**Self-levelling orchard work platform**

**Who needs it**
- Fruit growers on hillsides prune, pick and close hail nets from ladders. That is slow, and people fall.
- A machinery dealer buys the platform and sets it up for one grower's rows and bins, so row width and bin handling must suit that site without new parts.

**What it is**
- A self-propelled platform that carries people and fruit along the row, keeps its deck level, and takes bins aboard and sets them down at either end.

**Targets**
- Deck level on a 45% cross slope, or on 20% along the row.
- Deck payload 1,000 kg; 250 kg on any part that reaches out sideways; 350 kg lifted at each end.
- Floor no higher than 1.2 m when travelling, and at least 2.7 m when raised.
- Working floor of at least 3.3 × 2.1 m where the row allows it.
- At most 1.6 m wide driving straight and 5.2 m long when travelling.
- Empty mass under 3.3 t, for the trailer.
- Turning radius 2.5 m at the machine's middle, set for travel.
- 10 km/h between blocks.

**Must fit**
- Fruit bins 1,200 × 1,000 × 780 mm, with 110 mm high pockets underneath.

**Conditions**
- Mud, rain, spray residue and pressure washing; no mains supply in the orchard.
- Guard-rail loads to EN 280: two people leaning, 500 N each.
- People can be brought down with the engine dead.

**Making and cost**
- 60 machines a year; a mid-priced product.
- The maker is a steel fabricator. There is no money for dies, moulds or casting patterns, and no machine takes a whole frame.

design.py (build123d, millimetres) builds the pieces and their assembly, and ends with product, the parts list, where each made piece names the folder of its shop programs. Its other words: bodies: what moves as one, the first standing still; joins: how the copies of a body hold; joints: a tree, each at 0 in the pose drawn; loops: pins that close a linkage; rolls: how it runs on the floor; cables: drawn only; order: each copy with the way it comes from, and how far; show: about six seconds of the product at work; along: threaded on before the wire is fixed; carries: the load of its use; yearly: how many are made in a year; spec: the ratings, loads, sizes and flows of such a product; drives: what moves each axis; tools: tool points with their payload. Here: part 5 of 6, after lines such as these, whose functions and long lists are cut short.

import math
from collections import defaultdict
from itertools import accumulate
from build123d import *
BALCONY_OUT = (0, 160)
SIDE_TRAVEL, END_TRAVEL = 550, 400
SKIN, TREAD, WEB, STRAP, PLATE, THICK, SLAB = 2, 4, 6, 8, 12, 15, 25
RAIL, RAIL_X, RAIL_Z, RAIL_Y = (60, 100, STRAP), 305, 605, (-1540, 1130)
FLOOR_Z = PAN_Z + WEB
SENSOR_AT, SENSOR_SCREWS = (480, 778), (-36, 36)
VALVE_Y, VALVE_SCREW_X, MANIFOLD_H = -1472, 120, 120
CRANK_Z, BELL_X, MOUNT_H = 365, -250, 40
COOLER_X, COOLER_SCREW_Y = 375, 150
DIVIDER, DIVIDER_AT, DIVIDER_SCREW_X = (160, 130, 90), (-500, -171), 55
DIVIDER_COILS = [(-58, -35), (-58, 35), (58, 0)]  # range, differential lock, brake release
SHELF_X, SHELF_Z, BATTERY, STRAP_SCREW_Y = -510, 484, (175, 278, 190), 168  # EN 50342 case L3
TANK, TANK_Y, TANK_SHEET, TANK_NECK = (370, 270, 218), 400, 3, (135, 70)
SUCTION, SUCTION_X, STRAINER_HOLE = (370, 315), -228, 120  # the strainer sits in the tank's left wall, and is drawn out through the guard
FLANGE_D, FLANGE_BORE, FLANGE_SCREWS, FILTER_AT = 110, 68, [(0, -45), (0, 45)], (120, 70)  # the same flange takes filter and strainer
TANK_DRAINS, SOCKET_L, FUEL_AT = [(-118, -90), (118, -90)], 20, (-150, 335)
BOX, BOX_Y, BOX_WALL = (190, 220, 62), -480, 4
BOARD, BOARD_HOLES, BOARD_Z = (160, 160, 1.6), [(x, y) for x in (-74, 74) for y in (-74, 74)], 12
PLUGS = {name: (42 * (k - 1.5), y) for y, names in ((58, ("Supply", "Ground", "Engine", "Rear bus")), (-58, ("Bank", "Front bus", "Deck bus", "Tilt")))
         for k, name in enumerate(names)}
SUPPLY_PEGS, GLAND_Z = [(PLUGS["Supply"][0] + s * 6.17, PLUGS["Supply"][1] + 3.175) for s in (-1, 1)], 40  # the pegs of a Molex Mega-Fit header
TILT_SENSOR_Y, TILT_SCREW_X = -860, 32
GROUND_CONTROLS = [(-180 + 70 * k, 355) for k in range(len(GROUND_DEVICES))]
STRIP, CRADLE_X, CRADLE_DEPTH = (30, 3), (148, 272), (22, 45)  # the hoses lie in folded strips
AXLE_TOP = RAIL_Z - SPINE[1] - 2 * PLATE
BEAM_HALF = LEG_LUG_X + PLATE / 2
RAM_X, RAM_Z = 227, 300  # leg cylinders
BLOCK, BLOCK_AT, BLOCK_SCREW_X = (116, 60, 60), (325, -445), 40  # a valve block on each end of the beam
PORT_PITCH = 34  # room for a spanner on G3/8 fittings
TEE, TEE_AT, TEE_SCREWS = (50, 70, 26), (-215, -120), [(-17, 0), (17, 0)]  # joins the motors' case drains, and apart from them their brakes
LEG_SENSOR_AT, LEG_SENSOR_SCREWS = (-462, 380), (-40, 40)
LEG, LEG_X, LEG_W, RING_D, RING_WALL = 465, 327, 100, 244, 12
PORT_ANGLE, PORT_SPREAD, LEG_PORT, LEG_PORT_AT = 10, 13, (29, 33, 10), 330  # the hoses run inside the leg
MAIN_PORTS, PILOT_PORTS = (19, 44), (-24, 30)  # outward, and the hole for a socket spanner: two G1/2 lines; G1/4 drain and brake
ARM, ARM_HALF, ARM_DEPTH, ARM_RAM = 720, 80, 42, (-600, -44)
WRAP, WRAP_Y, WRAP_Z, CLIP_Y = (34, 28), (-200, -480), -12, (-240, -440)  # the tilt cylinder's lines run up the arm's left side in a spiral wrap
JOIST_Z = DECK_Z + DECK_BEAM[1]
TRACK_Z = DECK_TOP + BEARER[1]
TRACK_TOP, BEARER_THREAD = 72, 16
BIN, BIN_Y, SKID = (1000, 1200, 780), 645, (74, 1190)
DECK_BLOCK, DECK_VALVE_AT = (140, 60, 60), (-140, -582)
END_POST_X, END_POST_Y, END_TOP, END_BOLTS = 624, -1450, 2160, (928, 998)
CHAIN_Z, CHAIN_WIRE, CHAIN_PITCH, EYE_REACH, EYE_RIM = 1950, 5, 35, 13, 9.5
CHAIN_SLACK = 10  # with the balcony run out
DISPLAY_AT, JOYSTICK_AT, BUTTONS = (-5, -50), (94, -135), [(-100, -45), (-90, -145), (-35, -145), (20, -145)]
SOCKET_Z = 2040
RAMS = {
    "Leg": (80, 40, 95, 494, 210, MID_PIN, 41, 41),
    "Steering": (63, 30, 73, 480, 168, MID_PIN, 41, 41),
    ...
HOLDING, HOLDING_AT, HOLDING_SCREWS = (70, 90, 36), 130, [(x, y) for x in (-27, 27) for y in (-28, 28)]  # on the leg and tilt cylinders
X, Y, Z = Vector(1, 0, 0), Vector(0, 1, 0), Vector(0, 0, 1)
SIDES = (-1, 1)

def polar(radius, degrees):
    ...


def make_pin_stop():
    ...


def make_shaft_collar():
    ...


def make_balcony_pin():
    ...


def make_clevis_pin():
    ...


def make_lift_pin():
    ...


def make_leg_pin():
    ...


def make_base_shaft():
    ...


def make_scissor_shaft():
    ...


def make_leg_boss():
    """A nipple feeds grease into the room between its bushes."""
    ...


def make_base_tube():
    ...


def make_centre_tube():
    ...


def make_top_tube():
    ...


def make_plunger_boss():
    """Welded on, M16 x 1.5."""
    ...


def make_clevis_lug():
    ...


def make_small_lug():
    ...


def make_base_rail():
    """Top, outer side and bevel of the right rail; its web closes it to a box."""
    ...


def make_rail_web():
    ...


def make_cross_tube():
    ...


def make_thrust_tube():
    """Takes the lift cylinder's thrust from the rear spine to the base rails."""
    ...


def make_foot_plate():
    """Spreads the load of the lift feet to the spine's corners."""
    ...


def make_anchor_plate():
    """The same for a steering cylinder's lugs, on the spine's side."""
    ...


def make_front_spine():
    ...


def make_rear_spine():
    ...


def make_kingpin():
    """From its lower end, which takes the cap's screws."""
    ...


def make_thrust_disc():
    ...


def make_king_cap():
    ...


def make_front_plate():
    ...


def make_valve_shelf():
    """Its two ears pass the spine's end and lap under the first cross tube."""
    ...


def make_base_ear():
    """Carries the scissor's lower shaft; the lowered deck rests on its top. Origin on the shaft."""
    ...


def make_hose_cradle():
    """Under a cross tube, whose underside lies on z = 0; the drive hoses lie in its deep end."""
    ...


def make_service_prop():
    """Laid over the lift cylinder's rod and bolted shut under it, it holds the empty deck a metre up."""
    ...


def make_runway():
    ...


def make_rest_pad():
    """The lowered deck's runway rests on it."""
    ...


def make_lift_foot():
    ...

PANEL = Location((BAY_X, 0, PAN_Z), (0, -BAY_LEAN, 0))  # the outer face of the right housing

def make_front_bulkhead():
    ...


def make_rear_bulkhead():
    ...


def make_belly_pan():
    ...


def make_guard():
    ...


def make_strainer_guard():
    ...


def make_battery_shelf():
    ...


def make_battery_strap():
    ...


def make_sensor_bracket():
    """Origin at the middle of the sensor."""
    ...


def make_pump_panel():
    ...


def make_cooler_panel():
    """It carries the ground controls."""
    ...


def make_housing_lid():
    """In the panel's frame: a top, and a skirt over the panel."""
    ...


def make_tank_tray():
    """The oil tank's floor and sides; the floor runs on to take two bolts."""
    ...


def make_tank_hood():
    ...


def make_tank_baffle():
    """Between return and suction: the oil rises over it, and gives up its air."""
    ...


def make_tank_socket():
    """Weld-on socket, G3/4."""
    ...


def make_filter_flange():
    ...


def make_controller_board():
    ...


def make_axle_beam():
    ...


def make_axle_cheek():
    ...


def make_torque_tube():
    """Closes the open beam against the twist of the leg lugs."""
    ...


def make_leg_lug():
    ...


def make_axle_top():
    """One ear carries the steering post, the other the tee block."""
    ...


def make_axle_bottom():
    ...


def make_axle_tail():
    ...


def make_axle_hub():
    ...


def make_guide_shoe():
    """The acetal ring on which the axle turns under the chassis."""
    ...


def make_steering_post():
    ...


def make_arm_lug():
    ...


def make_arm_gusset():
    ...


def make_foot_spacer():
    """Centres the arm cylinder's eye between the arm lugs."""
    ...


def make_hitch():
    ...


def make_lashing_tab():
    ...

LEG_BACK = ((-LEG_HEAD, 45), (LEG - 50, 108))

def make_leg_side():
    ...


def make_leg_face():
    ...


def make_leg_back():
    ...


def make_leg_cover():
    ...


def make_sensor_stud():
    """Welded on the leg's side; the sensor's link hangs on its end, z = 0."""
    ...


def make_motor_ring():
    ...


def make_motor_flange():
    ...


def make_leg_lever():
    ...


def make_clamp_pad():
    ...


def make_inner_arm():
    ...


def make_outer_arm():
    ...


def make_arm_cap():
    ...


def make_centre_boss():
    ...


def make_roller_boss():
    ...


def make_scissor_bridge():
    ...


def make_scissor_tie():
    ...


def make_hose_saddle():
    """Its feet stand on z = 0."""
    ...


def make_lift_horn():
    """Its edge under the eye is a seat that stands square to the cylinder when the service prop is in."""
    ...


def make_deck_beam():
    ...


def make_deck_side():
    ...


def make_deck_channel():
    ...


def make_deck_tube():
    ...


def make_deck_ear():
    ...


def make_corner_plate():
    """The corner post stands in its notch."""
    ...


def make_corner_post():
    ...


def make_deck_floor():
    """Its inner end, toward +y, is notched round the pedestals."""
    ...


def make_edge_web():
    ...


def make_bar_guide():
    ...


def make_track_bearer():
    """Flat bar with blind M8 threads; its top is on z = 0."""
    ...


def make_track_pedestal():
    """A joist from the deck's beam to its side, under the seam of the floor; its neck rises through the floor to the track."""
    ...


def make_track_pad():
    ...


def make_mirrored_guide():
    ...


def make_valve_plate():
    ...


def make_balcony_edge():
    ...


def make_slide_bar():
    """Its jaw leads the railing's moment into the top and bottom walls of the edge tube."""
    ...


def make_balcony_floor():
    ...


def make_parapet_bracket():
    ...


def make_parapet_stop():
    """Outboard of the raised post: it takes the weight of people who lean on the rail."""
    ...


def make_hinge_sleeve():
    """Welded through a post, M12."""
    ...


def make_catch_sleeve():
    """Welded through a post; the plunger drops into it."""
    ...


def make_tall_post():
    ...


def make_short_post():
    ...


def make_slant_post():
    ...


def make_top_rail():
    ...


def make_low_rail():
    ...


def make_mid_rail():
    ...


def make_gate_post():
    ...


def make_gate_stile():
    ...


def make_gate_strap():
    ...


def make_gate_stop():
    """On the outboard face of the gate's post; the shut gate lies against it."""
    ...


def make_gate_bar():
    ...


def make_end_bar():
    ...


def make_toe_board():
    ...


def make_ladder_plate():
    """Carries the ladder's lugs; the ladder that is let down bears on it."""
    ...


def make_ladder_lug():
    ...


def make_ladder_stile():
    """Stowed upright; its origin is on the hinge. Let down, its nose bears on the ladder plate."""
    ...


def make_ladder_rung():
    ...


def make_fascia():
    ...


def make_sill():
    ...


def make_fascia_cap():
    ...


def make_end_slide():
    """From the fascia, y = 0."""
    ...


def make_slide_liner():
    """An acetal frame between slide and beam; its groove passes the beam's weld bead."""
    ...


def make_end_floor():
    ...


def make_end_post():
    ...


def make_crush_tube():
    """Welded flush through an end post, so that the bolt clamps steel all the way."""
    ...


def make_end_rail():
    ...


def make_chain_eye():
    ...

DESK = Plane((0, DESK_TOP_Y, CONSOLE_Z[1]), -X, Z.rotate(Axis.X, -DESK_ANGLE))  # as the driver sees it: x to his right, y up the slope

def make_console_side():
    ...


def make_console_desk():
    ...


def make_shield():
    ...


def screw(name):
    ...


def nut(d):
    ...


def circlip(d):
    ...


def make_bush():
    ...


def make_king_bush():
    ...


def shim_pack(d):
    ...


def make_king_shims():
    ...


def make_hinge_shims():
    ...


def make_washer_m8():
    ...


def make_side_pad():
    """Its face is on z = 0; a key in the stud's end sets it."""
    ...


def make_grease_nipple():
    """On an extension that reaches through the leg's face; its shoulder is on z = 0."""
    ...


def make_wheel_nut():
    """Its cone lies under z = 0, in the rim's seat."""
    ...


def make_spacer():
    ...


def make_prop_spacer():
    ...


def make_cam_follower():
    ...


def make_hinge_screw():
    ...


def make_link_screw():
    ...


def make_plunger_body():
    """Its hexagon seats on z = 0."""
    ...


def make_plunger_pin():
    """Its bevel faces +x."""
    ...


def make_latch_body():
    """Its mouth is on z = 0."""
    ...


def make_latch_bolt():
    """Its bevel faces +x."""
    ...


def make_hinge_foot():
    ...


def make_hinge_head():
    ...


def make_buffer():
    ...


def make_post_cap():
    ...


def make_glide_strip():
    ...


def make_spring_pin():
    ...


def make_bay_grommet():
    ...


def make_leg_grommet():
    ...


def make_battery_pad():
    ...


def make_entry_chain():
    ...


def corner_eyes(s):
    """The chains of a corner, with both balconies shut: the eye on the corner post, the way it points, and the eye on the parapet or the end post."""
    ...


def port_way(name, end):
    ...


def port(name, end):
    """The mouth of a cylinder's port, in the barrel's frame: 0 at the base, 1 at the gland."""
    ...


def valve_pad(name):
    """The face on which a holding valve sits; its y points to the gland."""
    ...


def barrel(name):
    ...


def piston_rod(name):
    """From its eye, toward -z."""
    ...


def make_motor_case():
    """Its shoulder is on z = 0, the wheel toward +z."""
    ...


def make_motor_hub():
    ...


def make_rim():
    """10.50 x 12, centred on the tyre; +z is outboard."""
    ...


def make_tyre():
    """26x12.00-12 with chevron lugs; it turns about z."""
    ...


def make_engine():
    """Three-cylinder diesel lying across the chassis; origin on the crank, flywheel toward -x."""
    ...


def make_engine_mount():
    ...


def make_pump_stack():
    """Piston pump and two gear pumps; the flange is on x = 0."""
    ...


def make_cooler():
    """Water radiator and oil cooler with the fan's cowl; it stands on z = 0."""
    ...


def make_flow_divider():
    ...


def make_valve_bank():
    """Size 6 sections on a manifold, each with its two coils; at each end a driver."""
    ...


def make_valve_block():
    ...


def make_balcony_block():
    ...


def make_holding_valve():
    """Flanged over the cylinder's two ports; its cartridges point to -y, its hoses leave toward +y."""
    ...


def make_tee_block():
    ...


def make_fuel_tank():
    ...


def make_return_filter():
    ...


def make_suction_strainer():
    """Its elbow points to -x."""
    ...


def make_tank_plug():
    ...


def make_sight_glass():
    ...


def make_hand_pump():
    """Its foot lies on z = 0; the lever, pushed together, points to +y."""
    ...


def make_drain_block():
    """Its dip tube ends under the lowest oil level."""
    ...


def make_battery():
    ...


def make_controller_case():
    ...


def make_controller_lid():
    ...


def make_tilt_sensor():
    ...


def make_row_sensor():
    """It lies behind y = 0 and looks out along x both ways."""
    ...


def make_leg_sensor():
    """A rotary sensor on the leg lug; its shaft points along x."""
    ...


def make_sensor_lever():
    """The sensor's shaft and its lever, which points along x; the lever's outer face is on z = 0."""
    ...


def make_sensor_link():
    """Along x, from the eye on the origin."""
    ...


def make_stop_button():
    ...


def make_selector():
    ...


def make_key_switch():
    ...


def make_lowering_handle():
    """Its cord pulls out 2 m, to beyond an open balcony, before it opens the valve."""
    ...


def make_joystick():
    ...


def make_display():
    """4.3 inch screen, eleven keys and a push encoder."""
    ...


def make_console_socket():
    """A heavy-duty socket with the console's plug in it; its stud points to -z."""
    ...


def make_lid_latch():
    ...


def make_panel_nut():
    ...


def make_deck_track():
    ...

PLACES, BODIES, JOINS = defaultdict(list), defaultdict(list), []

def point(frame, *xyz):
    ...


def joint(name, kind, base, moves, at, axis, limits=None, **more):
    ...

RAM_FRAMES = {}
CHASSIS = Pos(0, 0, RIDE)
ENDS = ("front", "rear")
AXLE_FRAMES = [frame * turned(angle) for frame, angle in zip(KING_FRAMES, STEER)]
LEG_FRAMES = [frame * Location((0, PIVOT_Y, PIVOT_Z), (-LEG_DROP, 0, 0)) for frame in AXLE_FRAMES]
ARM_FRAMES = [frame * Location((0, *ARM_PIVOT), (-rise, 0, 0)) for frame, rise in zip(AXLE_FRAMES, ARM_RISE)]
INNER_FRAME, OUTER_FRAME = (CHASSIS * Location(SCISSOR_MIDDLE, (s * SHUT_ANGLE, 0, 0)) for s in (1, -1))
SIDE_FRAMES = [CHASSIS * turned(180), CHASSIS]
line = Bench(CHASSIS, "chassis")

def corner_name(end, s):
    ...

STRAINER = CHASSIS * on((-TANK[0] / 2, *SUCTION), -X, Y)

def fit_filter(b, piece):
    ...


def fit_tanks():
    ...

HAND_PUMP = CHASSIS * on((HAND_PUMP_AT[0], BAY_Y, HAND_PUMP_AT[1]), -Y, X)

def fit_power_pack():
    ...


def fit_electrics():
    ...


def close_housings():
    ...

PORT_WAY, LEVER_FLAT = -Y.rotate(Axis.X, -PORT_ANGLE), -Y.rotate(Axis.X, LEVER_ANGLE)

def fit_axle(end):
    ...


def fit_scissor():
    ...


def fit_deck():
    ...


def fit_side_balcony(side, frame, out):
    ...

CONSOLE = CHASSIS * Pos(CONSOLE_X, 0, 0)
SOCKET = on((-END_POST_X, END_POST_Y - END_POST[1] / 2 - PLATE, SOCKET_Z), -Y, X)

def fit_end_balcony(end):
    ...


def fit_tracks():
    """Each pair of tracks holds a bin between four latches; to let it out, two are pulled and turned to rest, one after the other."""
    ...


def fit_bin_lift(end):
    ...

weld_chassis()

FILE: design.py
fit_tanks()
fit_power_pack()
fit_electrics()
close_housings()
for k in range(2):
    fit_axle(k)
fit_scissor()
fit_deck()
for row in zip(("left", "right"), SIDE_FRAMES, BALCONY_OUT):
    fit_side_balcony(*row)
for k in range(2):
    fit_end_balcony(k)
fit_tracks()
for k in range(2):
    fit_bin_lift(k)
fit_filter(line.at(STRAINER), "Suction strainer")
line.put("Fruit bin", Pos(0, BIN_Y, TRACK_Z + TRACK_TOP), [Z * 35, -Y * BIN_Y, Z * 1400], body="bin")
joint("bin", "slide", "deck", "bin", point(CHASSIS, 0, BIN_Y, TRACK_Z + TRACK_TOP), Z, [0, 1200], loose=True, after={"left balcony": SIDE_TRAVEL})


CABLES = []


def stretch(body, frame, *corners):
    return [(body, point(frame, *corner)) for corner in corners]


def fixed(*corners):
    return stretch("chassis", CHASSIS, *corners)


def lay(d, *stretches, finish="black rubber", radius=None):
    """A line that runs straight from corner to corner. It rounds each at 3.2 diameters, or at the radius where it hangs free."""
    corners = [corner for part in stretches for corner in part]
    ways = [(b - a).normalized() for (_, a), (_, b) in zip(corners, corners[1:])]
    through = [[*corners[0], ways[0]]]
    for (body, at), before, after in zip(corners[1:], ways, ways[1:]):
        reach = max((radius if radius and after is not ways[-1] else 3.2 * d) * math.tan(math.radians(before.get_angle(after) / 2)), d / 2)
        through += [[body, at - before * reach, before], [body, at + after * reach, after]]
    through.append([*corners[-1], ways[-1]])
    between = [stop for last, stop in zip(through, through[1:-1]) if (stop[1] - last[1]).dot(stop[2]) > 2]
    CABLES.append({"d": d, "finish": finish, "through": [through[0], *between, through[-1]]})


def into_port(name, kind, end, lead, body=None):
    return stretch(body or f"{name} barrel", RAM_FRAMES[name], port(kind, end) + port_way(kind, end) * lead, port(kind, end))


def onto_banjo(name, end, high, along):
    """A steering hose ends in a banjo, close beside the barrel and clear of the tyre."""
    eye = port("Steering", end) + port_way("Steering", end) * SERVICE / 2
    return stretch(f"{name} barrel", RAM_FRAMES[name], eye + (-high, 0, along), eye)


def onto_sensor(name, kind, lead, body=None):
    """To the plug of a cylinder's position sensor, beside its first port."""
    way = port_way(kind, 0)
    plug = way * RAMS[kind][2] / 2 + Z * (port(kind, 0).Z + 45)
    return stretch(body or f"{name} barrel", RAM_FRAMES[name], plug + way * lead, plug)


def from_plug(name, out):
    """From the board's plug through its own gland."""
    (x, y), z = PLUGS[name], RAIL_Z + GLAND_Z
    return fixed((x, BOX_Y + y, RAIL_Z + BOARD_Z + BOARD[2]), (x, BOX_Y + y, z), (x, BOX_Y + math.copysign(BOX[1] / 2 + 14 + out, y), z))


SUCTION_HOSE, RETURN, MAIN, SERVICE, PILOT, BRAKE_LINE, BUS, WIRE = 42, 20, 16, 13, 10, 8, 8, 6  # outside diameters
LANE_Z, DRIVE_Z, BANK_X, PLUG_ROW = RAIL_Z - 14, RAIL_Z - 31, VALVE_SCREW_X + 20, 3.35
BLOCK_TOP, BOW_Z, HALF_PITCH = AXLE_TOP + BLOCK[2], 572, PORT_PITCH / 2
DRAIN_Y, DRAIN_Z = TANK_Y + TANK_DRAINS[0][1], FLOOR_Z + TANK[2] + SOCKET_L + 18
TEE_LOOP_X, TEE_LOOP_Y = -107, (-900, -1145)
DRIVE_BOW = 220  # out from a leg's back
COOL_X, COOL_Y, OVER_SPINE = -250, DRAIN_Y, RAIL_Z + 8  # lines pass the hot silencer and tail pipe this far aside and behind


def from_bank(x, column, row, low=LANE_Z):
    """Out of the valve bank's end, and down into the lane at x under the cross tubes."""
    y, z = VALVE_Y + column * PORT_PITCH, RAIL_Z + 36 + 32 * row
    return fixed((math.copysign(BANK_X, x), y, z), (x, y, z), (x, y + 66 * (row == 0), low))


def over_bay(x, aside=22, z=640):
    return fixed((x, -640, LANE_Z), (x + aside, -520, z), (x + aside, 480, z), (x, 620, LANE_Z))


def on_axle(end, *corners):
    return stretch(f"{ENDS[end]} axle", AXLE_FRAMES[end], *corners)


def block_top(s, column, row, high):
    """Up from a valve block's top; the columns count outward, the rows inboard."""
    x, y = s * (BLOCK_AT[0] + column * PORT_PITCH), BLOCK_AT[1] + row * HALF_PITCH
    return [(x, y, BLOCK_TOP), (x, y, high)]


def block_side(s, row, level, to):
    """From a valve block's inner end toward the axle's middle."""
    y, z = BLOCK_AT[1] + row * HALF_PITCH, AXLE_TOP + 16 + 31 * level
    return [(s * (BLOCK_AT[0] - BLOCK[0] / 2), y, z), (s * to, y, z)]


def block_plug(s, row, level, out):
    """From a valve block's outer end."""
    x, y, z = BLOCK_AT[0] + BLOCK[0] / 2, BLOCK_AT[1] + row * 20, AXLE_TOP + 20 + 24 * level
    return [(s * x, y, z), (s * (x + out), y, z)]


def onto_axle(end, k):
    """A bow from the chassis to the left valve block: pressure, return, bus."""
    port, bow = block_top(-1, min(k, 1), 1 - 2 * (k == 2), BOW_Z + 12 * (k == 2))
    return on_axle(end, (-345 - 22 * k, -250, bow[2]), bow, port)


def onto_tee(end, s):
    """A bow from the chassis to the tee block's top: the case drain on its inboard side, the brake release outboard.
    In front, the length that the other lock takes lies in a loop beside the spine."""
    x, y, z = TEE_AT[0], TEE_AT[1] + s * 20, (543, 558)[end] - 9 * s
    lane = TEE_LOOP_X + 9 * s
    bow = on_axle(end, (x + 10 * s, 40, z)) if end else fixed((lane, TEE_LOOP_Y[0], z), (lane, TEE_LOOP_Y[1] + 15 * s, z))
    return bow + on_axle(end, (x, y, z), (x, y, AXLE_TOP + TEE[2]))


def into_valve(name, kind, x, lead):
    """Into the end of a cylinder's holding valve."""
    y, z = HOLDING[1] / 2, HOLDING[2] / 2
    return stretch(f"{name} barrel", RAM_FRAMES[name] * valve_pad(kind).location, (x, y + lead, z), (x, y, z))


def lay_power_pack():
    # Suction hose, and the piston pump's case drain
    lay(SUCTION_HOSE, fixed((SUCTION_X, SUCTION[0] - 45, SUCTION[1]), (SUCTION_X, 183, SUCTION[1]), (-487, 175, CRANK_Z), (-487, 42, CRANK_Z)))
    lay(SERVICE, fixed((-290, 30, CRANK_Z + 72), (-290, 30, 512), (-215, 150, 512), (-215, DRAIN_Y, 512), (TANK_DRAINS[0][0] - 20, DRAIN_Y, DRAIN_Z)))
    # Fuel feed and return, and the radiator's two hoses
    for s in SIDES:
        x, z = FUEL_AT[0], FUEL_AT[1] + 6 * s
        lay(BRAKE_LINE, fixed((x, TANK[1] / 2 - TANK_Y, z), (x, -165, z), (-80, -165, z), (-80, -122, z)))
    lay(25, fixed((172, -85, 580), (205, -130, 580), (COOLER_X - 32, -130, 580)))
    lay(25, fixed((160, -121, 325), (215, -175, 325), (COOLER_X - 32, -175, 325)))
    # The closed loop, from the piston pump to the flow divider
    for x, y in ((-300, -185), (-345, -140)):
        lay(RETURN, fixed((x, -56, 325), (x, y, 285), (DIVIDER_AT[0] + DIVIDER[0] / 2, y, 285)))
    # Gear pump to valve bank, and back through cooler and filter
    lay(MAIN, fixed((-487, -42, 390), (-487, -100, 390), (-300, -135, 430), (-200, -165, 520), (-200, -420, 545), (-200, -600, LANE_Z)),
        from_bank(-200, 0, 1)[::-1])
    lay(RETURN, from_bank(-220, 0, 2), fixed((-220, -600, LANE_Z), (-220, -420, 570), (-228, -220, 560), (250, -222, 560), (290, -190, 570),
                                             (COOLER_X - 32, -190, 570)))
    x, y = FILTER_AT[0], TANK_Y + FILTER_AT[1]
    lay(RETURN, fixed((COOLER_X - 32, 190, 570), (232, 190, 570), (225, 330, 545), (218, y, 497), (x + 33, y, 497)))
    # The wheel motors' case drains have hoses of their own to the tank
    x = TANK_DRAINS[1][0]
    lay(SERVICE, onto_tee(0, 1)[::-1], fixed((-168, -800, LANE_Z), (-168, -640, LANE_Z), (-190, -520, 622), (-190, -40, 622),
                                             (COOL_X, 60, 640), (COOL_X, COOL_Y, OVER_SPINE), (x, COOL_Y, OVER_SPINE), (x, DRAIN_Y, DRAIN_Z + 18)))
    lay(SERVICE, onto_tee(1, 1)[::-1], fixed((157, 800, LANE_Z), (157, 640, LANE_Z), (150, 425, 570), (x, 380, DRAIN_Z), (x, DRAIN_Y + 20, DRAIN_Z)))
    # Hand pump: suction and pressure; and the cable from the handle to the lift's lowering valve
    out = [stretch("chassis", HAND_PUMP, (-30, y, 30 - 12 * k), (-92 - 14 * k, y, 30 - 12 * k)) + fixed((478 - 14 * k, 215 + 12 * k, 510 + 12 * k))
           for k, y in enumerate((35, 0))]
    out.append(stretch("chassis", CHASSIS * PANEL, (-34, *GROUND_CONTROLS[-1]), (-120, *GROUND_CONTROLS[-1])) + fixed((460, 227, 534)))
    lay(PILOT, out[0], fixed((235, 215, 510), (235, DRAIN_Y, DRAIN_Z), (x + 20, DRAIN_Y, DRAIN_Z)))
    for k, (start, d, x, z) in enumerate(zip(out[1:], (BRAKE_LINE, WIRE), (-184, -196), (86, 131))):
        y = COOL_Y + 25 - 10 * k
        lay(d, start, fixed((250 + 10 * k, 227, 522 + 12 * k), (250 + 10 * k, y, 560), (190, y, OVER_SPINE), (x, y, OVER_SPINE), (x, 440, OVER_SPINE),
                            (x, 520, LANE_Z), (x, 1180 - z, LANE_Z)),
            stretch("lift barrel", RAM_FRAMES["lift"], *[(Z * z - port_way("Lift", 0) * (RAMS["Lift"][2] / 2 + lead)) for lead in (90, 0)]))


def down_the_leg(end, s, k, outward, slack=False):
    """From behind the torque tube through the leg's grommet to a port of its motor; the bow before the grommet hangs free."""
    x, way, (foot, head) = s * (LEG_X + 0.75 * outward), PORT_WAY.rotate(Axis.X, PORT_SPREAD * (1 - 2 * k)), (Vector(0, *end) for end in LEG_BACK)
    hub, grommet = Vector(s * (LEG_X + outward), LEG, 0), foot + (head - foot).normalized() * (LEG_PORT_AT - 13 + 26 * k) + X * x
    bow = (0, 0, DRIVE_BOW + 25 * k) if slack else (0, -18, 56)
    return (on_axle(end, (x, 24 * k - 222 + 14 * (outward > 0), 535 - 8 * k + 28 * (outward > 0)))
            + stretch(f"{corner_name(end, s)} leg", LEG_FRAMES[end], grommet + bow, grommet, hub + way * (190 - 25 * k),
                      hub + way * (RING_D / 2 - RING_WALL - 1)))

def lay_drive(end, s, k):
    """From the flow divider, along a base rail and down inside a leg to its motor.
    On the inside of the turn, the length that the other lock takes stands in a bow behind the leg."""
    world, along = s * (1 - 2 * end), 2 * end - 1
    n = 2 * (world > 0) + k
    x, y, z = -255 + 17 * k, DIVIDER_AT[1] + 32 * ((3 - n if end else n) - 1.5), 576 - 46 * (world > 0)
    start = DIVIDER_AT[0] + HALF_PITCH * along
    route = fixed((start, y, FLOOR_Z + DIVIDER[2]), (start, y, 450 - 25 * end), (-380, y, 450 - 25 * end), (x, y if end else -170, z), (x, along * 330, z))
    lane = world * (CRADLE_X[1] - 27 + 17 * (k if world > 0 else 1 - k))
    if world > 0:
        route += fixed((-150, along * (400 - 20 * k - 60 * (1 - end)), 614), (100, along * (400 - 20 * k - 60 * (1 - end)), 614),
                       (190, along * (420 - 25 * k), DRIVE_Z))
    route += fixed((lane, along * (520 - 30 * k * world), DRIVE_Z), (lane, along * 800, DRIVE_Z))
    lay(MAIN, route, on_axle(end, (s * (LEG_X + 30 + 25 * k), -90, 590 - 18 * k)), down_the_leg(end, s, k, MAIN_PORTS[0], slack=world < 0))


def lay_axle(end):
    arm, tilt = f"{ENDS[end]} arm", f"{ENDS[end]} tilt"
    for s in SIDES:
        leg = f"{corner_name(end, s)} leg"
        # Brake release and case drain; in front also the speed sensor
        if end == 0:
            lay(WIRE, on_axle(end, *block_plug(s, 1, 1, 22), (s * 390, -330, 535)), down_the_leg(end, s, 0, PILOT_PORTS[0] + 10))
        for k, d in enumerate((BRAKE_LINE, PILOT)):
            x, y, z = TEE_AT[0] + s * TEE[0] / 2, TEE_AT[1] + (2 * k - 1) * HALF_PITCH, AXLE_TOP + TEE[2] / 2
            if s < 0:
                start = [(x, y, z), (x - 28, y, z), (x - 28, y - 25, 527 + 8 * (1 - k))]
            else:
                start = [(x, y, z), (x + 32 + 14 * k, y, z), (x + 32 + 14 * k, 14 * k - 200, z), (215, 14 * k - 200, z), (262, 14 * k - 200, 530)]
            lay(d, on_axle(end, *start), down_the_leg(end, s, k, PILOT_PORTS[0]))
        # The leg's holding valve with its pressure sensor, and its angle sensor
        for k, row in enumerate((1, -1)):
            x = RAM_X + row * HALF_PITCH
            lay(PILOT, on_axle(end, *block_top(s, -1, row, 555 + 14 * k), (s * (x + 10 + 14 * k), -228, 535 + 10 * k), (s * x, -218, 400)),
                into_valve(leg, "Leg", -s * row * HALF_PITCH, 70))
        lay(WIRE, on_axle(end, *block_plug(s, 1, 0, 32), (s * 380, -330, 490), (s * RAM_X, -300, 490), (s * RAM_X, -228, 490), (s * RAM_X, -218, 400)),
            into_valve(leg, "Leg", 0, 70))
        x = s * (BEAM_HALF + 21)
        lay(WIRE, on_axle(end, *block_plug(s, -1, 1, BEAM_HALF + 21 - BLOCK_AT[0] - BLOCK[0] / 2), (x, LEG_SENSOR_AT[0], LEG_SENSOR_AT[1] + 85)))
    # Pressure, return and bus, on from the left valve block to the right one
    middle = BLOCK_AT[1] + 3
    lay(SERVICE, on_axle(end, *block_side(-1, 1, 0, 200), *block_side(1, 1, 0, 200)[::-1]))
    lay(SERVICE, on_axle(end, *block_side(-1, -1, 0, 210), (-130, middle, AXLE_TOP + 16), (130, middle, AXLE_TOP + 16), *block_side(1, -1, 0, 210)[::-1]))
    half = [[*block_top(s, 0, -1, 545), (s * 305, BLOCK_AT[1], 545), (s * 240, BLOCK_AT[1], 545), (s * 150, middle + 7, 492)] for s in SIDES]
    lay(BUS, on_axle(end, *half[0], *half[1][::-1]))
    for k, row in enumerate((1, -1)):
        # The left block works the arm, the right one the tilt
        lay(SERVICE, on_axle(end, *block_side(-1, row, 1, 185 + 20 * k), (-135 - 15 * k, -600, 560), (-120 - 15 * k, -720, 516 + 4 * k)),
            stretch(f"{arm} barrel", RAM_FRAMES[arm], (110 + 15 * k, -25 + 10 * k, 470), (110 + 15 * k, -45 + 26 * k, 385), (64, -52 + 30 * k, 320),
                    (64, -52 + 30 * k, 270)))
        x, y = -128 + 13 * k, BLOCK_AT[1] + HALF_PITCH - 13 * k
        lay(PILOT, on_axle(end, *block_side(1, row, 1, 200), (130, y, 508), (x, y, 508), (x, -590, 590), (x, -690, 645)),
            through_wrap(end, 5.5 * (2 * k - 1), -4, 545 + 12 * k), into_valve(tilt, "Tilt", row * HALF_PITCH, 70))
    # Their position sensors
    x, y, z = BLOCK_AT[0] - BLOCK[0] / 2 + 11, BLOCK_AT[1] - BLOCK[1] / 2, BLOCK_TOP - 13
    lay(WIRE, on_axle(end, (-x, y, z), (-x, y - 30, z), (-163, -600, 545), (-148, -720, 524)),
        stretch(f"{arm} barrel", RAM_FRAMES[arm], (138, -5, 470), (75, 0, 330), (RAMS["Arm"][2] / 2, 0, 320)))
    lay(WIRE, on_axle(end, (x, y, z), (x, y - 25, z), (130, middle, 522), (-139, middle + 7, 522), (-139, -590, 594), (-139, -690, 645)),
        through_wrap(end, 0, 6, 530), stretch(f"{tilt} barrel", RAM_FRAMES[tilt], (-80, -22, 290), (-RAMS["Tilt"][2] / 2, 0, 290)))


def through_wrap(end, dx, dz, reach):
    x, z = dx - ARM_HALF - 2 - WRAP[0] / 2, WRAP_Z + dz
    return stretch(f"{ENDS[end]} arm", ARM_FRAMES[end], (x - 20, -70, z + 40), (x, -150, z), (x, -reach, z), (x, -reach, 110 + 5 * (reach - 530) / 3))


def lay_services():
    for k in range(2):
        # Front and rear steering cylinders
        x = 252 + 14 * k
        under = [(x, -960, LANE_Z), (x - 16, -865, 546)] + [(244, -660, 548)] * k
        lay(SERVICE, from_bank(x, -1, 1 + k), fixed(*under), onto_banjo("front steering", 1 - k, 20 * k, 60))
        x = 182 + 14 * k
        lay(SERVICE, from_bank(x, 1, 1 + k), over_bay(x)[:2],
            fixed((x + 22, COOL_Y + 16 * k, 640), (-212 - 16 * k, COOL_Y + 16 * k, 626 + 14 * k), (-212 - 16 * k, 420 + 90 * k, 630)),
            onto_banjo("rear steering", k, 50 - 20 * k, -50 - 20 * k))
        # Pressure and return of the rear and the front axle
        x = 225 + 14 * k
        lay(SERVICE, from_bank(x, 0, 1 + k), over_bay(x), fixed((x, 1000, LANE_Z)), onto_axle(1, k))
        x = -250 - 14 * k
        lay(SERVICE, from_bank(x, -1, 1 + k), fixed((x, -1240 - 22 * k, LANE_Z)), onto_axle(0, k))
    # Position sensors of the steering and the lift, and the lift's holding valve
    lay(WIRE, from_bank(272, -0.5, PLUG_ROW, 578), fixed((278, -1400, LANE_Z), (278, -1010, LANE_Z), (280, -905, 540), (240, -680, 518)),
        onto_sensor("front steering", "Steering", 30))
    lay(WIRE, from_bank(162, 0.5, PLUG_ROW), over_bay(162, 42, 655)[:2], fixed((204, COOL_Y + 25, 655), (-200, COOL_Y + 25, 655), (-214, 548, 655)),
        onto_sensor("rear steering", "Steering", 20))
    lay(BUS, from_bank(170, 1.35, PLUG_ROW), over_bay(170, 46, 655), fixed((170, 1020, LANE_Z)), onto_sensor("lift", "Lift", 90))
    # Brake release of both axles, and the lift cylinder; its rod side fills from the tank
    x, y = DIVIDER_AT[0] + 65, DIVIDER_AT[1] + DIVIDER[1] / 2
    lay(BRAKE_LINE, fixed((x, y, 290), (x, y + 30, 290), (-385, y + 30, 380), (-385, y + 30, 470), (-205, -150, 540), (-205, 330, 540),
                          (-150, 425, 614), (100, 425, 614), (184, 620, LANE_Z), (184, 800, LANE_Z)), onto_tee(1, -1))
    lay(BRAKE_LINE, fixed((DIVIDER_AT[0] + DIVIDER[0] / 2, -220, 305), (-310, -220, 305), (-245, -215, 508), (-245, -300, 508), (-183, -480, 570),
                          (-183, -640, LANE_Z), (-183, -800, LANE_Z)), onto_tee(0, -1))
    lay(MAIN, from_bank(210, -1, 0), over_bay(210), fixed((210, 1050, LANE_Z)), into_port("lift", "Lift", 0, 130))
    x = TANK_DRAINS[0][0]
    lay(SERVICE, into_port("lift", "Lift", 1, 50)[::-1], stretch("lift barrel", RAM_FRAMES["lift"], (-115, 45, 150)),
        fixed((-135, 1230, 680), (-168, 1230, LANE_Z), (-168, 640, LANE_Z), (x, 540, LANE_Z), (x, DRAIN_Y, LANE_Z), (x, DRAIN_Y, DRAIN_Z + 18)))


def up_the_scissor(k):
    """Round the left base rail near the lower shaft, along the inner arm, round the centre tube, and back along the outer arm to the deck."""
    x, y, z = -285 - 14 * k, -1225 + 15 * k, 14 * (k - 1)
    return (fixed((-360, y + 105, 578), (-360, y, 728))
            + stretch("inner scissor", INNER_FRAME, (-274, -980, z), (-274, -360, z), (x, -80, -56), (x - 4, 85, -56))
            + stretch("outer scissor", OUTER_FRAME, (x - 10, 85, 56), (x - 14, -80, 56), (-336, -360, -z), (-336, -1010 - 15 * k, -z))
            + on_deck((-212 - 14 * k, -1075 - 15 * k, 880), (-212 - 14 * k, -950, 920)))


def on_deck(*corners):
    return stretch("deck", CHASSIS, *corners)


DECK_ROWS = [JOIST_Z - WEB - z for z in (45, 15)]


def lay_deck():
    x, y = DECK_VALVE_AT
    # Pressure, return and bus of the balconies' valve block
    for k, d in enumerate((SERVICE, SERVICE, BUS)):
        if d == BUS:
            start = from_plug("Deck bus", 62) + fixed((-130, -666, 645), (-130, -685, 578), (-130, -1090, 578))
        else:
            lane = -182 - 54 * k
            start = from_bank(lane, 1, 1 + k, 572) + fixed((lane, -1120 + 15 * k, 572))
        port = (y + HALF_PITCH * (1 if k else -1), DECK_ROWS[k == 2])
        lay(d, start, up_the_scissor(k), on_deck((-262 - 12 * (k > 0), *port), (x - DECK_BLOCK[0] / 2, *port)))

    def outlet(column, row, to):
        return on_deck(*[(x + PORT_PITCH * (column - 1.5), along, DECK_ROWS[row]) for along in (y + DECK_BLOCK[1] / 2, to)])

    for k in range(2):
        # The four balcony cylinders
        turn, lane = -480 + 15 * k, 85 + 15 * k
        lay(PILOT, outlet(3 - k, 0, turn), on_deck((lane, turn, DECK_ROWS[0])), into_port("front balcony", "End", k, lane - 33, "deck"))
        lay(PILOT, outlet(1 - k, 0, 450), into_port("rear balcony", "End", k, 100 + 15 * k, "deck"))
        for side, s, column in zip(("left", "right"), SIDES, (1 - k, 2 + k)):
            lay(PILOT, outlet(column, 1, s * 148 - 36), on_deck((x + PORT_PITCH * (column - 1.5), s * 148, 1005)), into_port(f"{side} balcony", "Side", k, 40, "deck"))
    # Position sensors of the end balconies
    under = JOIST_Z - WEB - DECK_BLOCK[2]
    lay(WIRE, on_deck((x + 55, y, under), (x + 55, y, 882), (70, -634, 882)), onto_sensor("front balcony", "End", 45, "deck"))
    lay(WIRE, on_deck((x, y + 15, under), (x, y + 15, 884), (x, -400, 904), (x + 20, 560, 904)), onto_sensor("rear balcony", "End", 90, "deck"))


def lay_cables():
    for s, colour in zip(SIDES, ("black rubber", "red rubber")):
        # Starter and earth, row sensors, pump control
        lay(12, fixed((SHELF_X + 69, s * 112, 660), (-385, s * 112, 660), *([(-385, -60, 520), (-160, -60, 520)] if s < 0 else [(-385, 140, 427), (-170, 140, 427)])),
            finish=colour)
        lay(WIRE, fixed((s * SENSOR_AT[0], RAIL_Y[0] + 59, SENSOR_AT[1]), (s * SENSOR_AT[0], -1440, SENSOR_AT[1]), (s * 370, -1520, 596),
                        (s * 270, -1530, 596), (s * 175, -1530, 610), (s * 175, -1515, 748), (s * BANK_X, -1515, 748)))
        lay(WIRE, fixed((-160, -20 + 8 * s, 545), (-355, -20 + 8 * s, 545), (-355, s * 110, 490), (-355, s * 110, 455), (-355, s * 85, 455)))
    # The flow divider's coils
    for k, (x, y) in enumerate(DIVIDER_COILS):
        x, y, lane = DIVIDER_AT[0] + x, DIVIDER_AT[1] + y, -114 + 7 * k
        lay(WIRE, fixed((-160, -46 + 7 * k, 560), (-400, lane, 560), (-400, lane, 472), (x, lane, 472 - 70 * (k == 2)), (x, y, 420 - 18 * (k == 2)),
                        (x, y, FLOOR_Z + DIVIDER[2] + 55)))
    # The controller's two-core supply from the battery's fuse box, the engine loom, and the ground controls
    lay(12, from_plug("Supply", 45), fixed((-255, -270, 645), (-255, 0, 594), (-352, 0, 594), (-365, 0, 660), (SHELF_X + BATTERY[0] / 2, 0, 660)))
    lay(BUS, from_plug("Engine", 85), fixed((-175, -268, 668), (-190, -50, 645), (-165, -50, 640)))
    panel, (first, *others) = CHASSIS * PANEL, GROUND_CONTROLS[:-1]
    lay(BUS, from_plug("Ground", 60), fixed((PLUGS["Ground"][0], -236, 616), (200, -232, 616), (255, -228, 594), (480, -228, 594)),
        stretch("chassis", panel, (-90, *first), (-34, *first)))
    for k, spot in enumerate(others):
        tap = Vector(first) + polar(7, 60 * (k - 1))
        lay(4, stretch("chassis", panel, (-34, tap.X, tap.Y), (-54, tap.X, tap.Y), (-54 - 6 * k, *spot), (-34, *spot)))
    # Rear axle, inclinometer, valve bank and front axle
    lay(BUS, from_plug("Rear bus", 60), fixed((268, -290, 680), (268, 480, 660), (255, 620, LANE_Z), (255, 1000, LANE_Z)), onto_axle(1, 2))
    lay(WIRE, from_plug("Tilt", 40), fixed((110, -650, 640), (110, -670, 597), (110, -780, 597), (110, -800, 625), (0, -800, 625),
                                           (0, TILT_SENSOR_Y + 22, 625)))
    lay(PILOT, from_plug("Bank", 20), fixed((-100, -640, 630), (-100, -675, LANE_Z), (-100, -1280, LANE_Z), (-172, -1340, LANE_Z)),
        from_bank(-174, 0.5, PLUG_ROW)[::-1])
    lay(BUS, from_plug("Front bus", 42), fixed((-116, -650, 645), (-116, -675, LANE_Z), (-116, -1130, LANE_Z), (-280, -1180, 560)), onto_axle(0, 2))

    x, y = DECK_VALVE_AT[0] - DECK_BLOCK[0] / 2, DECK_VALVE_AT[1] - HALF_PITCH
    # Deck bus up the front post, the console's lead in a free loop, and the wires under the desk
    post, desk, socket = 28 - END_POST_X, CONSOLE * DESK.location, CHASSIS * SOCKET
    lay(BUS, on_deck((x, y, DECK_ROWS[1]), (x - 30, y, DECK_ROWS[1]), (-200, -1300, 950), (-110, -1300, 930), (-110, -720, 925), (-150, -720, 890)),
        stretch("front balcony", CHASSIS, (-180, -1400, 890), (post + 30, -1495, 890), (post, -1485, 1130), (post, END_POST_Y + 26, 1250),
                (post, END_POST_Y + 26, SOCKET_Z - 100)),
        stretch("front balcony", socket, (55, -20, 7), (21, -20, 7)))
    loop = [(-590, -1515, 1620), (-470, -1520, 1440), (-340, -1520, 1375), (-190, -1520, 1440), (10, -1520, 1700), (-60, -1530, 1990), (-290, -1650, 2150)]
    lay(12, stretch("front balcony", socket, (0, -60, 28), (0, -150, 28)), stretch("front balcony", CHASSIS, *loop),
        stretch("front balcony", desk, (*DISPLAY_AT, -95), (*DISPLAY_AT, -34)), radius=120)
    for spot in BUTTONS + [JOYSTICK_AT]:
        socket = Vector(DISPLAY_AT) + (Vector(spot) - Vector(DISPLAY_AT)).normalized() * 7
        lay(4, stretch("front balcony", desk, (*spot, -34), (*spot, -52), (socket.X, socket.Y, -52), (socket.X, socket.Y, -34)))


def hang_chain(frame, near, far, travel, body):
    """From a corner post to a balcony; it is nearly taut when that has made its travel."""
    span = far - near
    inboard = -X * max(0, 45 - span.X)
    length = math.ceil(((span + travel).length + CHAIN_SLACK) / CHAIN_PITCH) * CHAIN_PITCH
    sag, bight = Z * (length - 0.5 * span.length) / 2, span * max(0, 0.5 - 60 / span.length)
    lay(2 * CHAIN_WIRE, stretch("deck", frame, near + Z * TREAD, near - Z * 40, near + bight + inboard - sag),
        stretch(body, frame, far - bight + inboard - sag, far - Z * 40, far + Z * TREAD), finish="zinc steel")


def hang_chains():
    for side, frame, out in zip(("left", "right"), SIDE_FRAMES, BALCONY_OUT):
        for s in SIDES:
            to_parapet, to_end = corner_eyes(s)
            for near, _, far in to_parapet:
                hang_chain(frame, near, far + X * out, X * (SIDE_TRAVEL - out), f"{side} parapet")
            for near, _, far in to_end:
                hang_chain(frame, near, far, Y * s * END_TRAVEL, f"{ENDS[point(frame, far).Y > 0]} balcony")


lay_power_pack()
for k in range(2):
    lay_axle(k)
    for s in SIDES:
        lay_drive(k, s, 0)
        lay_drive(k, s, 1)
lay_services()
lay_deck()
lay_cables()
hang_chains()


def copies(name, piece):
    return [place * piece for place in PLACES[name]]


if __name__ == "__main__":
    assembly = Compound(children=[
        *copies("Belly pan", make_belly_pan()),  # Belly pan
        *copies("Front bulkhead", make_front_bulkhead()),  # Front bulkhead
        *copies("Rear bulkhead", make_rear_bulkhead()),  # Rear bulkhead
        *copies("Battery shelf", make_battery_shelf()),  # Battery shelf
        *copies("Clamp pad", make_clamp_pad()),  # Clamp pad
        *copies("Guard", make_guard()),  # Guard
        *copies("Strainer guard", make_strainer_guard()),  # Strainer guard
        *copies("Front spine", make_front_spine()),  # Front spine
        *copies("Kingpin", make_kingpin()),  # Kingpin
        *copies("Thrust disc", make_thrust_disc()),  # Thrust disc
        *copies("Anchor plate", make_anchor_plate()),  # Anchor plate
        *copies("Clevis lug", make_clevis_lug()),  # Clevis lug
        *copies("Pin stop", make_pin_stop()),  # Pin stop
        *copies("Rear spine", make_rear_spine()),  # Rear spine
        *copies("Base rail", make_base_rail()),  # Base rail
        *copies("Rail web", make_rail_web()),  # Rail web
        *copies("Cross tube", make_cross_tube()),  # Cross tube
        *copies("Thrust tube", make_thrust_tube()),  # Thrust tube
        *copies("Front plate", make_front_plate()),  # Front plate
        *copies("Valve shelf", make_valve_shelf()),  # Valve shelf
        *copies("Foot plate", make_foot_plate()),  # Foot plate
        *copies("Base ear", make_base_ear()),  # Base ear
        *copies("Runway", make_runway()),  # Runway
        *copies("Rest pad", make_rest_pad()),  # Rest pad
        *copies("Lift foot", make_lift_foot()),  # Lift foot
        *copies("Sensor bracket", make_sensor_bracket()),  # Sensor bracket
        *copies("Hose cradle", make_hose_cradle()),  # Hose cradle
        *copies("Shaft collar", make_shaft_collar()),  # Shaft collar
        *copies("Bay grommet", make_bay_grommet()),  # Bay grommet
        *copies("Fuel tank", make_fuel_tank()),  # Fuel tank
        *copies("Tank tray", make_tank_tray()),  # Tank tray
        *copies("Tank baffle", make_tank_baffle()),  # Tank baffle
        *copies("Tank hood", make_tank_hood()),  # Tank hood
        *copies("Tank socket", make_tank_socket()),  # Tank socket
        *copies("Filter flange", make_filter_flange()),  # Filter flange
        *copies("Return filter", make_return_filter()),  # Return filter
        *copies("Bolt M8x16", screw("Bolt M8x16")),  # Bolt M8x16
        *copies("Suction strainer", make_suction_strainer()),  # Suction strainer
        *copies("Sight glass", make_sight_glass()),  # Sight glass
        *copies("Tank plug", make_tank_plug()),  # Tank plug
        *copies("Drain block", make_drain_block()),  # Drain block
        *copies("Bolt M10x30", screw("Bolt M10x30")),  # Bolt M10x30
        *copies("Lock nut M10", nut(10)),  # Lock nut M10
        *copies("Bolt M10x25", screw("Bolt M10x25")),  # Bolt M10x25
        *copies("Engine", make_engine()),  # Engine
        *copies("Engine mount", make_engine_mount()),  # Engine mount
        *copies("Pump stack", make_pump_stack()),  # Pump stack
        *copies("Bolt M12x35", screw("Bolt M12x35")),  # Bolt M12x35
        *copies("Cooler", make_cooler()),  # Cooler
        *copies("Flow divider", make_flow_divider()),  # Flow divider
        *copies("Bolt M10x16", screw("Bolt M10x16")),  # Bolt M10x16
        *copies("Hand pump", make_hand_pump()),  # Hand pump
        *copies("Bolt M8x25", screw("Bolt M8x25")),  # Bolt M8x25
        *copies("Lock nut M8", nut(8)),  # Lock nut M8
        *copies("Valve bank", make_valve_bank()),  # Valve bank
        *copies("Battery", make_battery()),  # Battery
        *copies("Battery strap", make_battery_strap()),  # Battery strap
        *copies("Battery pad", make_battery_pad()),  # Battery pad
        *copies("Bolt M8x20", screw("Bolt M8x20")),  # Bolt M8x20
        *copies("Stop button", make_stop_button()),  # Stop button
        *copies("Selector", make_selector()),  # Selector
        *copies("Key switch", make_key_switch()),  # Key switch
        *copies("Lowering handle", make_lowering_handle()),  # Lowering handle
        *copies("Panel nut", make_panel_nut()),  # Panel nut
        *copies("Controller case", make_controller_case()),  # Controller case
        *copies("Cap screw M6x16", screw("Cap screw M6x16")),  # Cap screw M6x16
        *copies("Controller board", make_controller_board()),  # Controller board
        *copies("Cap screw M3x8", screw("Cap screw M3x8")),  # Cap screw M3x8
        *copies("Controller lid", make_controller_lid()),  # Controller lid
        *copies("Cap screw M4x16", screw("Cap screw M4x16")),  # Cap screw M4x16
        *copies("Tilt sensor", make_tilt_sensor()),  # Tilt sensor
        *copies("Row sensor", make_row_sensor()),  # Row sensor
        *copies("Cap screw M6x20", screw("Cap screw M6x20")),  # Cap screw M6x20
        *copies("Service prop", make_service_prop()),  # Service prop
        *copies("Bolt M12x25", screw("Bolt M12x25")),  # Bolt M12x25
        *copies("Prop spacer", make_prop_spacer()),  # Prop spacer
        *copies("Bolt M10x80", screw("Bolt M10x80")),  # Bolt M10x80
        *copies("Pump panel", make_pump_panel()),  # Pump panel
        *copies("Tapping screw", screw("Tapping screw")),  # Tapping screw
        *copies("Housing lid", make_housing_lid()),  # Housing lid
        *copies("Lid latch", make_lid_latch()),  # Lid latch
        *copies("Cooler panel", make_cooler_panel()),  # Cooler panel
        *copies("Axle top", make_axle_top()),  # Axle top
        *copies("Axle cheek", make_axle_cheek()),  # Axle cheek
        *copies("Torque tube", make_torque_tube()),  # Torque tube
        *copies("Axle beam", make_axle_beam()),  # Axle beam
        *copies("Axle bottom", make_axle_bottom()),  # Axle bottom
        *copies("Axle hub", make_axle_hub()),  # Axle hub
        *copies("Axle tail", make_axle_tail()),  # Axle tail
        *copies("Steering post", make_steering_post()),  # Steering post
        *copies("Hitch", make_hitch()),  # Hitch
        *copies("Leg lug", make_leg_lug()),  # Leg lug
        *copies("Arm lug", make_arm_lug()),  # Arm lug
        *copies("Foot spacer", make_foot_spacer()),  # Foot spacer
        *copies("Arm gusset", make_arm_gusset()),  # Arm gusset
        *copies("Lashing tab", make_lashing_tab()),  # Lashing tab
        *copies("King bush", make_king_bush()),  # King bush
        *copies("Guide shoe", make_guide_shoe()),  # Guide shoe
        *copies("Spacer", make_spacer()),  # Spacer
        *copies("Button screw M8x16", screw("Button screw M8x16")),  # Button screw M8x16
        *copies("Valve block", make_valve_block()),  # Valve block
        *copies("Tee block", make_tee_block()),  # Tee block
        *copies("Cap screw M6x35", screw("Cap screw M6x35")),  # Cap screw M6x35
        *copies("Leg boss", make_leg_boss()),  # Leg boss
        *copies("Leg side", make_leg_side()),  # Leg side
        *copies("Motor ring", make_motor_ring()),  # Motor ring
        *copies("Leg face", make_leg_face()),  # Leg face
        *copies("Leg back", make_leg_back()),  # Leg back
        *copies("Motor flange", make_motor_flange()),  # Motor flange
        *copies("Leg lever", make_leg_lever()),  # Leg lever
        *copies("Sensor stud", make_sensor_stud()),  # Sensor stud
        *copies("Bush", make_bush()),  # Bush
        *copies("Shim pack 40", shim_pack(40)),  # Shim pack 40
        *copies("Grease nipple", make_grease_nipple()),  # Grease nipple
        *copies("Motor case", make_motor_case()),  # Motor case
        *copies("Motor hub", make_motor_hub()),  # Motor hub
        *copies("Cap screw M12x30", screw("Cap screw M12x30")),  # Cap screw M12x30
        *copies("Leg cover", make_leg_cover()),  # Leg cover
        *copies("Leg grommet", make_leg_grommet()),  # Leg grommet
        *copies("Button screw M6x12", screw("Button screw M6x12")),  # Button screw M6x12
        *copies("Leg pin", make_leg_pin()),  # Leg pin
        *copies("Circlip 40", circlip(40)),  # Circlip 40
        *copies("Leg barrel", barrel("Leg")),  # Leg barrel
        *copies("Leg rod", piston_rod("Leg")),  # Leg rod
        *copies("Clevis pin", make_clevis_pin()),  # Clevis pin
        *copies("Shim pack 30", shim_pack(30)),  # Shim pack 30
        *copies("Circlip 30", circlip(30)),  # Circlip 30
        *copies("Holding valve", make_holding_valve()),  # Holding valve
        *copies("Cap screw M6x45", screw("Cap screw M6x45")),  # Cap screw M6x45
        *copies("Leg sensor", make_leg_sensor()),  # Leg sensor
        *copies("Sensor lever", make_sensor_lever()),  # Sensor lever
        *copies("Sensor link", make_sensor_link()),  # Sensor link
        *copies("Link screw", make_link_screw()),  # Link screw
        *copies("King shims", make_king_shims()),  # King shims
        *copies("King cap", make_king_cap()),  # King cap
        *copies("Steering barrel", barrel("Steering")),  # Steering barrel
        *copies("Steering rod", piston_rod("Steering")),  # Steering rod
        *copies("Rim", make_rim()),  # Rim
        *copies("Tyre", make_tyre()),  # Tyre
        *copies("Wheel nut", make_wheel_nut()),  # Wheel nut
        *copies("Brake motor case", make_motor_case()),  # Brake motor case
        *copies("Brake motor hub", make_motor_hub()),  # Brake motor hub
        *copies("Centre tube", make_centre_tube()),  # Centre tube
        *copies("Lift horn", make_lift_horn()),  # Lift horn
        *copies("Inner arm", make_inner_arm()),  # Inner arm
        *copies("Scissor bridge", make_scissor_bridge()),  # Scissor bridge
        *copies("Scissor tie", make_scissor_tie()),  # Scissor tie
        *copies("Base tube", make_base_tube()),  # Base tube
        *copies("Roller boss", make_roller_boss()),  # Roller boss
        *copies("Hose saddle", make_hose_saddle()),  # Hose saddle
        *copies("Cam follower", make_cam_follower()),  # Cam follower
        *copies("Lift barrel", barrel("Lift")),  # Lift barrel
        *copies("Lift rod", piston_rod("Lift")),  # Lift rod
        *copies("Lift pin", make_lift_pin()),  # Lift pin
        *copies("Base shaft", make_base_shaft()),  # Base shaft
        *copies("Top tube", make_top_tube()),  # Top tube
        *copies("Outer arm", make_outer_arm()),  # Outer arm
        *copies("Arm cap", make_arm_cap()),  # Arm cap
        *copies("Centre boss", make_centre_boss()),  # Centre boss
        *copies("Scissor shaft", make_scissor_shaft()),  # Scissor shaft
        *copies("Deck tube", make_deck_tube()),  # Deck tube
        *copies("Deck beam", make_deck_beam()),  # Deck beam
        *copies("Deck side", make_deck_side()),  # Deck side
        *copies("Deck ear", make_deck_ear()),  # Deck ear
        *copies("Deck channel", make_deck_channel()),  # Deck channel
        *copies("Small lug", make_small_lug()),  # Small lug
        *copies("Corner plate", make_corner_plate()),  # Corner plate
        *copies("Track pedestal", make_track_pedestal()),  # Track pedestal
        *copies("Edge web", make_edge_web()),  # Edge web
        *copies("Valve plate", make_valve_plate()),  # Valve plate
        *copies("Deck floor", make_deck_floor()),  # Deck floor
        *copies("Track bearer", make_track_bearer()),  # Track bearer
        *copies("Track pad", make_track_pad()),  # Track pad
        *copies("Corner post", make_corner_post()),  # Corner post
        *copies("Post cap", make_post_cap()),  # Post cap
        *copies("Balcony block", make_balcony_block()),  # Balcony block
        *copies("End barrel", barrel("End")),  # End barrel
        *copies("End rod", piston_rod("End")),  # End rod
        *copies("Balcony pin", make_balcony_pin()),  # Balcony pin
        *copies("Shim pack 25", shim_pack(25)),  # Shim pack 25
        *copies("Circlip 25", circlip(25)),  # Circlip 25
        *copies("Side barrel", barrel("Side")),  # Side barrel
        *copies("Side rod", piston_rod("Side")),  # Side rod
        *copies("Balcony edge", make_balcony_edge()),  # Balcony edge
        *copies("Slide bar", make_slide_bar()),  # Slide bar
        *copies("Balcony floor", make_balcony_floor()),  # Balcony floor
        *copies("Parapet bracket", make_parapet_bracket()),  # Parapet bracket
        *copies("Parapet stop", make_parapet_stop()),  # Parapet stop
        *copies("Plunger boss", make_plunger_boss()),  # Plunger boss
        *copies("Glide strip", make_glide_strip()),  # Glide strip
        *copies("Lock nut M20", nut(20)),  # Lock nut M20
        *copies("Side pad", make_side_pad()),  # Side pad
        *copies("Lock nut M16", nut(16)),  # Lock nut M16
        *copies("Bar guide", make_bar_guide()),  # Bar guide
        *copies("Washer M8", make_washer_m8()),  # Washer M8
        *copies("Low rail", make_low_rail()),  # Low rail
        *copies("Tall post", make_tall_post()),  # Tall post

        *copies("Short post", make_short_post()),  # Short post
        *copies("Hinge sleeve", make_hinge_sleeve()),  # Hinge sleeve
        *copies("Catch sleeve", make_catch_sleeve()),  # Catch sleeve
        *copies("Slant post", make_slant_post()),  # Slant post
        *copies("Top rail", make_top_rail()),  # Top rail
        *copies("Gate post", make_gate_post()),  # Gate post
        *copies("Gate stop", make_gate_stop()),  # Gate stop
        *copies("Mid rail", make_mid_rail()),  # Mid rail
        *copies("End bar", make_end_bar()),  # End bar
        *copies("Chain eye", make_chain_eye()),  # Chain eye
        *copies("Gate stile", make_gate_stile()),  # Gate stile
        *copies("Gate bar", make_gate_bar()),  # Gate bar
        *copies("Gate strap", make_gate_strap()),  # Gate strap
        *copies("Hinge head", make_hinge_head()),  # Hinge head
        *copies("Hinge foot", make_hinge_foot()),  # Hinge foot
        *copies("Plunger body", make_plunger_body()),  # Plunger body
        *copies("Plunger pin", make_plunger_pin()),  # Plunger pin
        *copies("Buffer", make_buffer()),  # Buffer
        *copies("Toe board", make_toe_board()),  # Toe board
        *copies("Button screw M6x8", screw("Button screw M6x8")),  # Button screw M6x8
        *copies("Hinge shims", make_hinge_shims()),  # Hinge shims
        *copies("Hinge screw", make_hinge_screw()),  # Hinge screw
        *copies("Ladder plate", make_ladder_plate()),  # Ladder plate
        *copies("Ladder lug", make_ladder_lug()),  # Ladder lug
        *copies("Ladder stile", make_ladder_stile()),  # Ladder stile
        *copies("Ladder rung", make_ladder_rung()),  # Ladder rung
        *copies("Fascia", make_fascia()),  # Fascia
        *copies("Sill", make_sill()),  # Sill
        *copies("Fascia cap", make_fascia_cap()),  # Fascia cap
        *copies("End slide", make_end_slide()),  # End slide
        *copies("End floor", make_end_floor()),  # End floor
        *copies("Slide liner", make_slide_liner()),  # Slide liner
        *copies("Spring pin", make_spring_pin()),  # Spring pin
        *copies("End rail", make_end_rail()),  # End rail
        *copies("End post", make_end_post()),  # End post
        *copies("Crush tube", make_crush_tube()),  # Crush tube
        *copies("Console side", make_console_side()),  # Console side
        *copies("Console desk", make_console_desk()),  # Console desk
        *copies("Display", make_display()),  # Display
        *copies("Joystick", make_joystick()),  # Joystick
        *copies("Shield", make_shield()),  # Shield
        *copies("Console socket", make_console_socket()),  # Console socket
        *copies("Bolt M10x55", screw("Bolt M10x55")),  # Bolt M10x55
        *copies("Entry chain", make_entry_chain()),  # Entry chain
        *copies("Mirrored guide", make_mirrored_guide()),  # Mirrored guide
        *copies("Latch body", make_latch_body()),  # Latch body
        *copies("Latch bolt", make_latch_bolt()),  # Latch bolt
        *copies("Deck track", make_deck_track()),  # Deck track
        *copies("Cap screw M6x12", screw("Cap screw M6x12")),  # Cap screw M6x12
        *copies("Cap screw M8x16", screw("Cap screw M8x16")),  # Cap screw M8x16
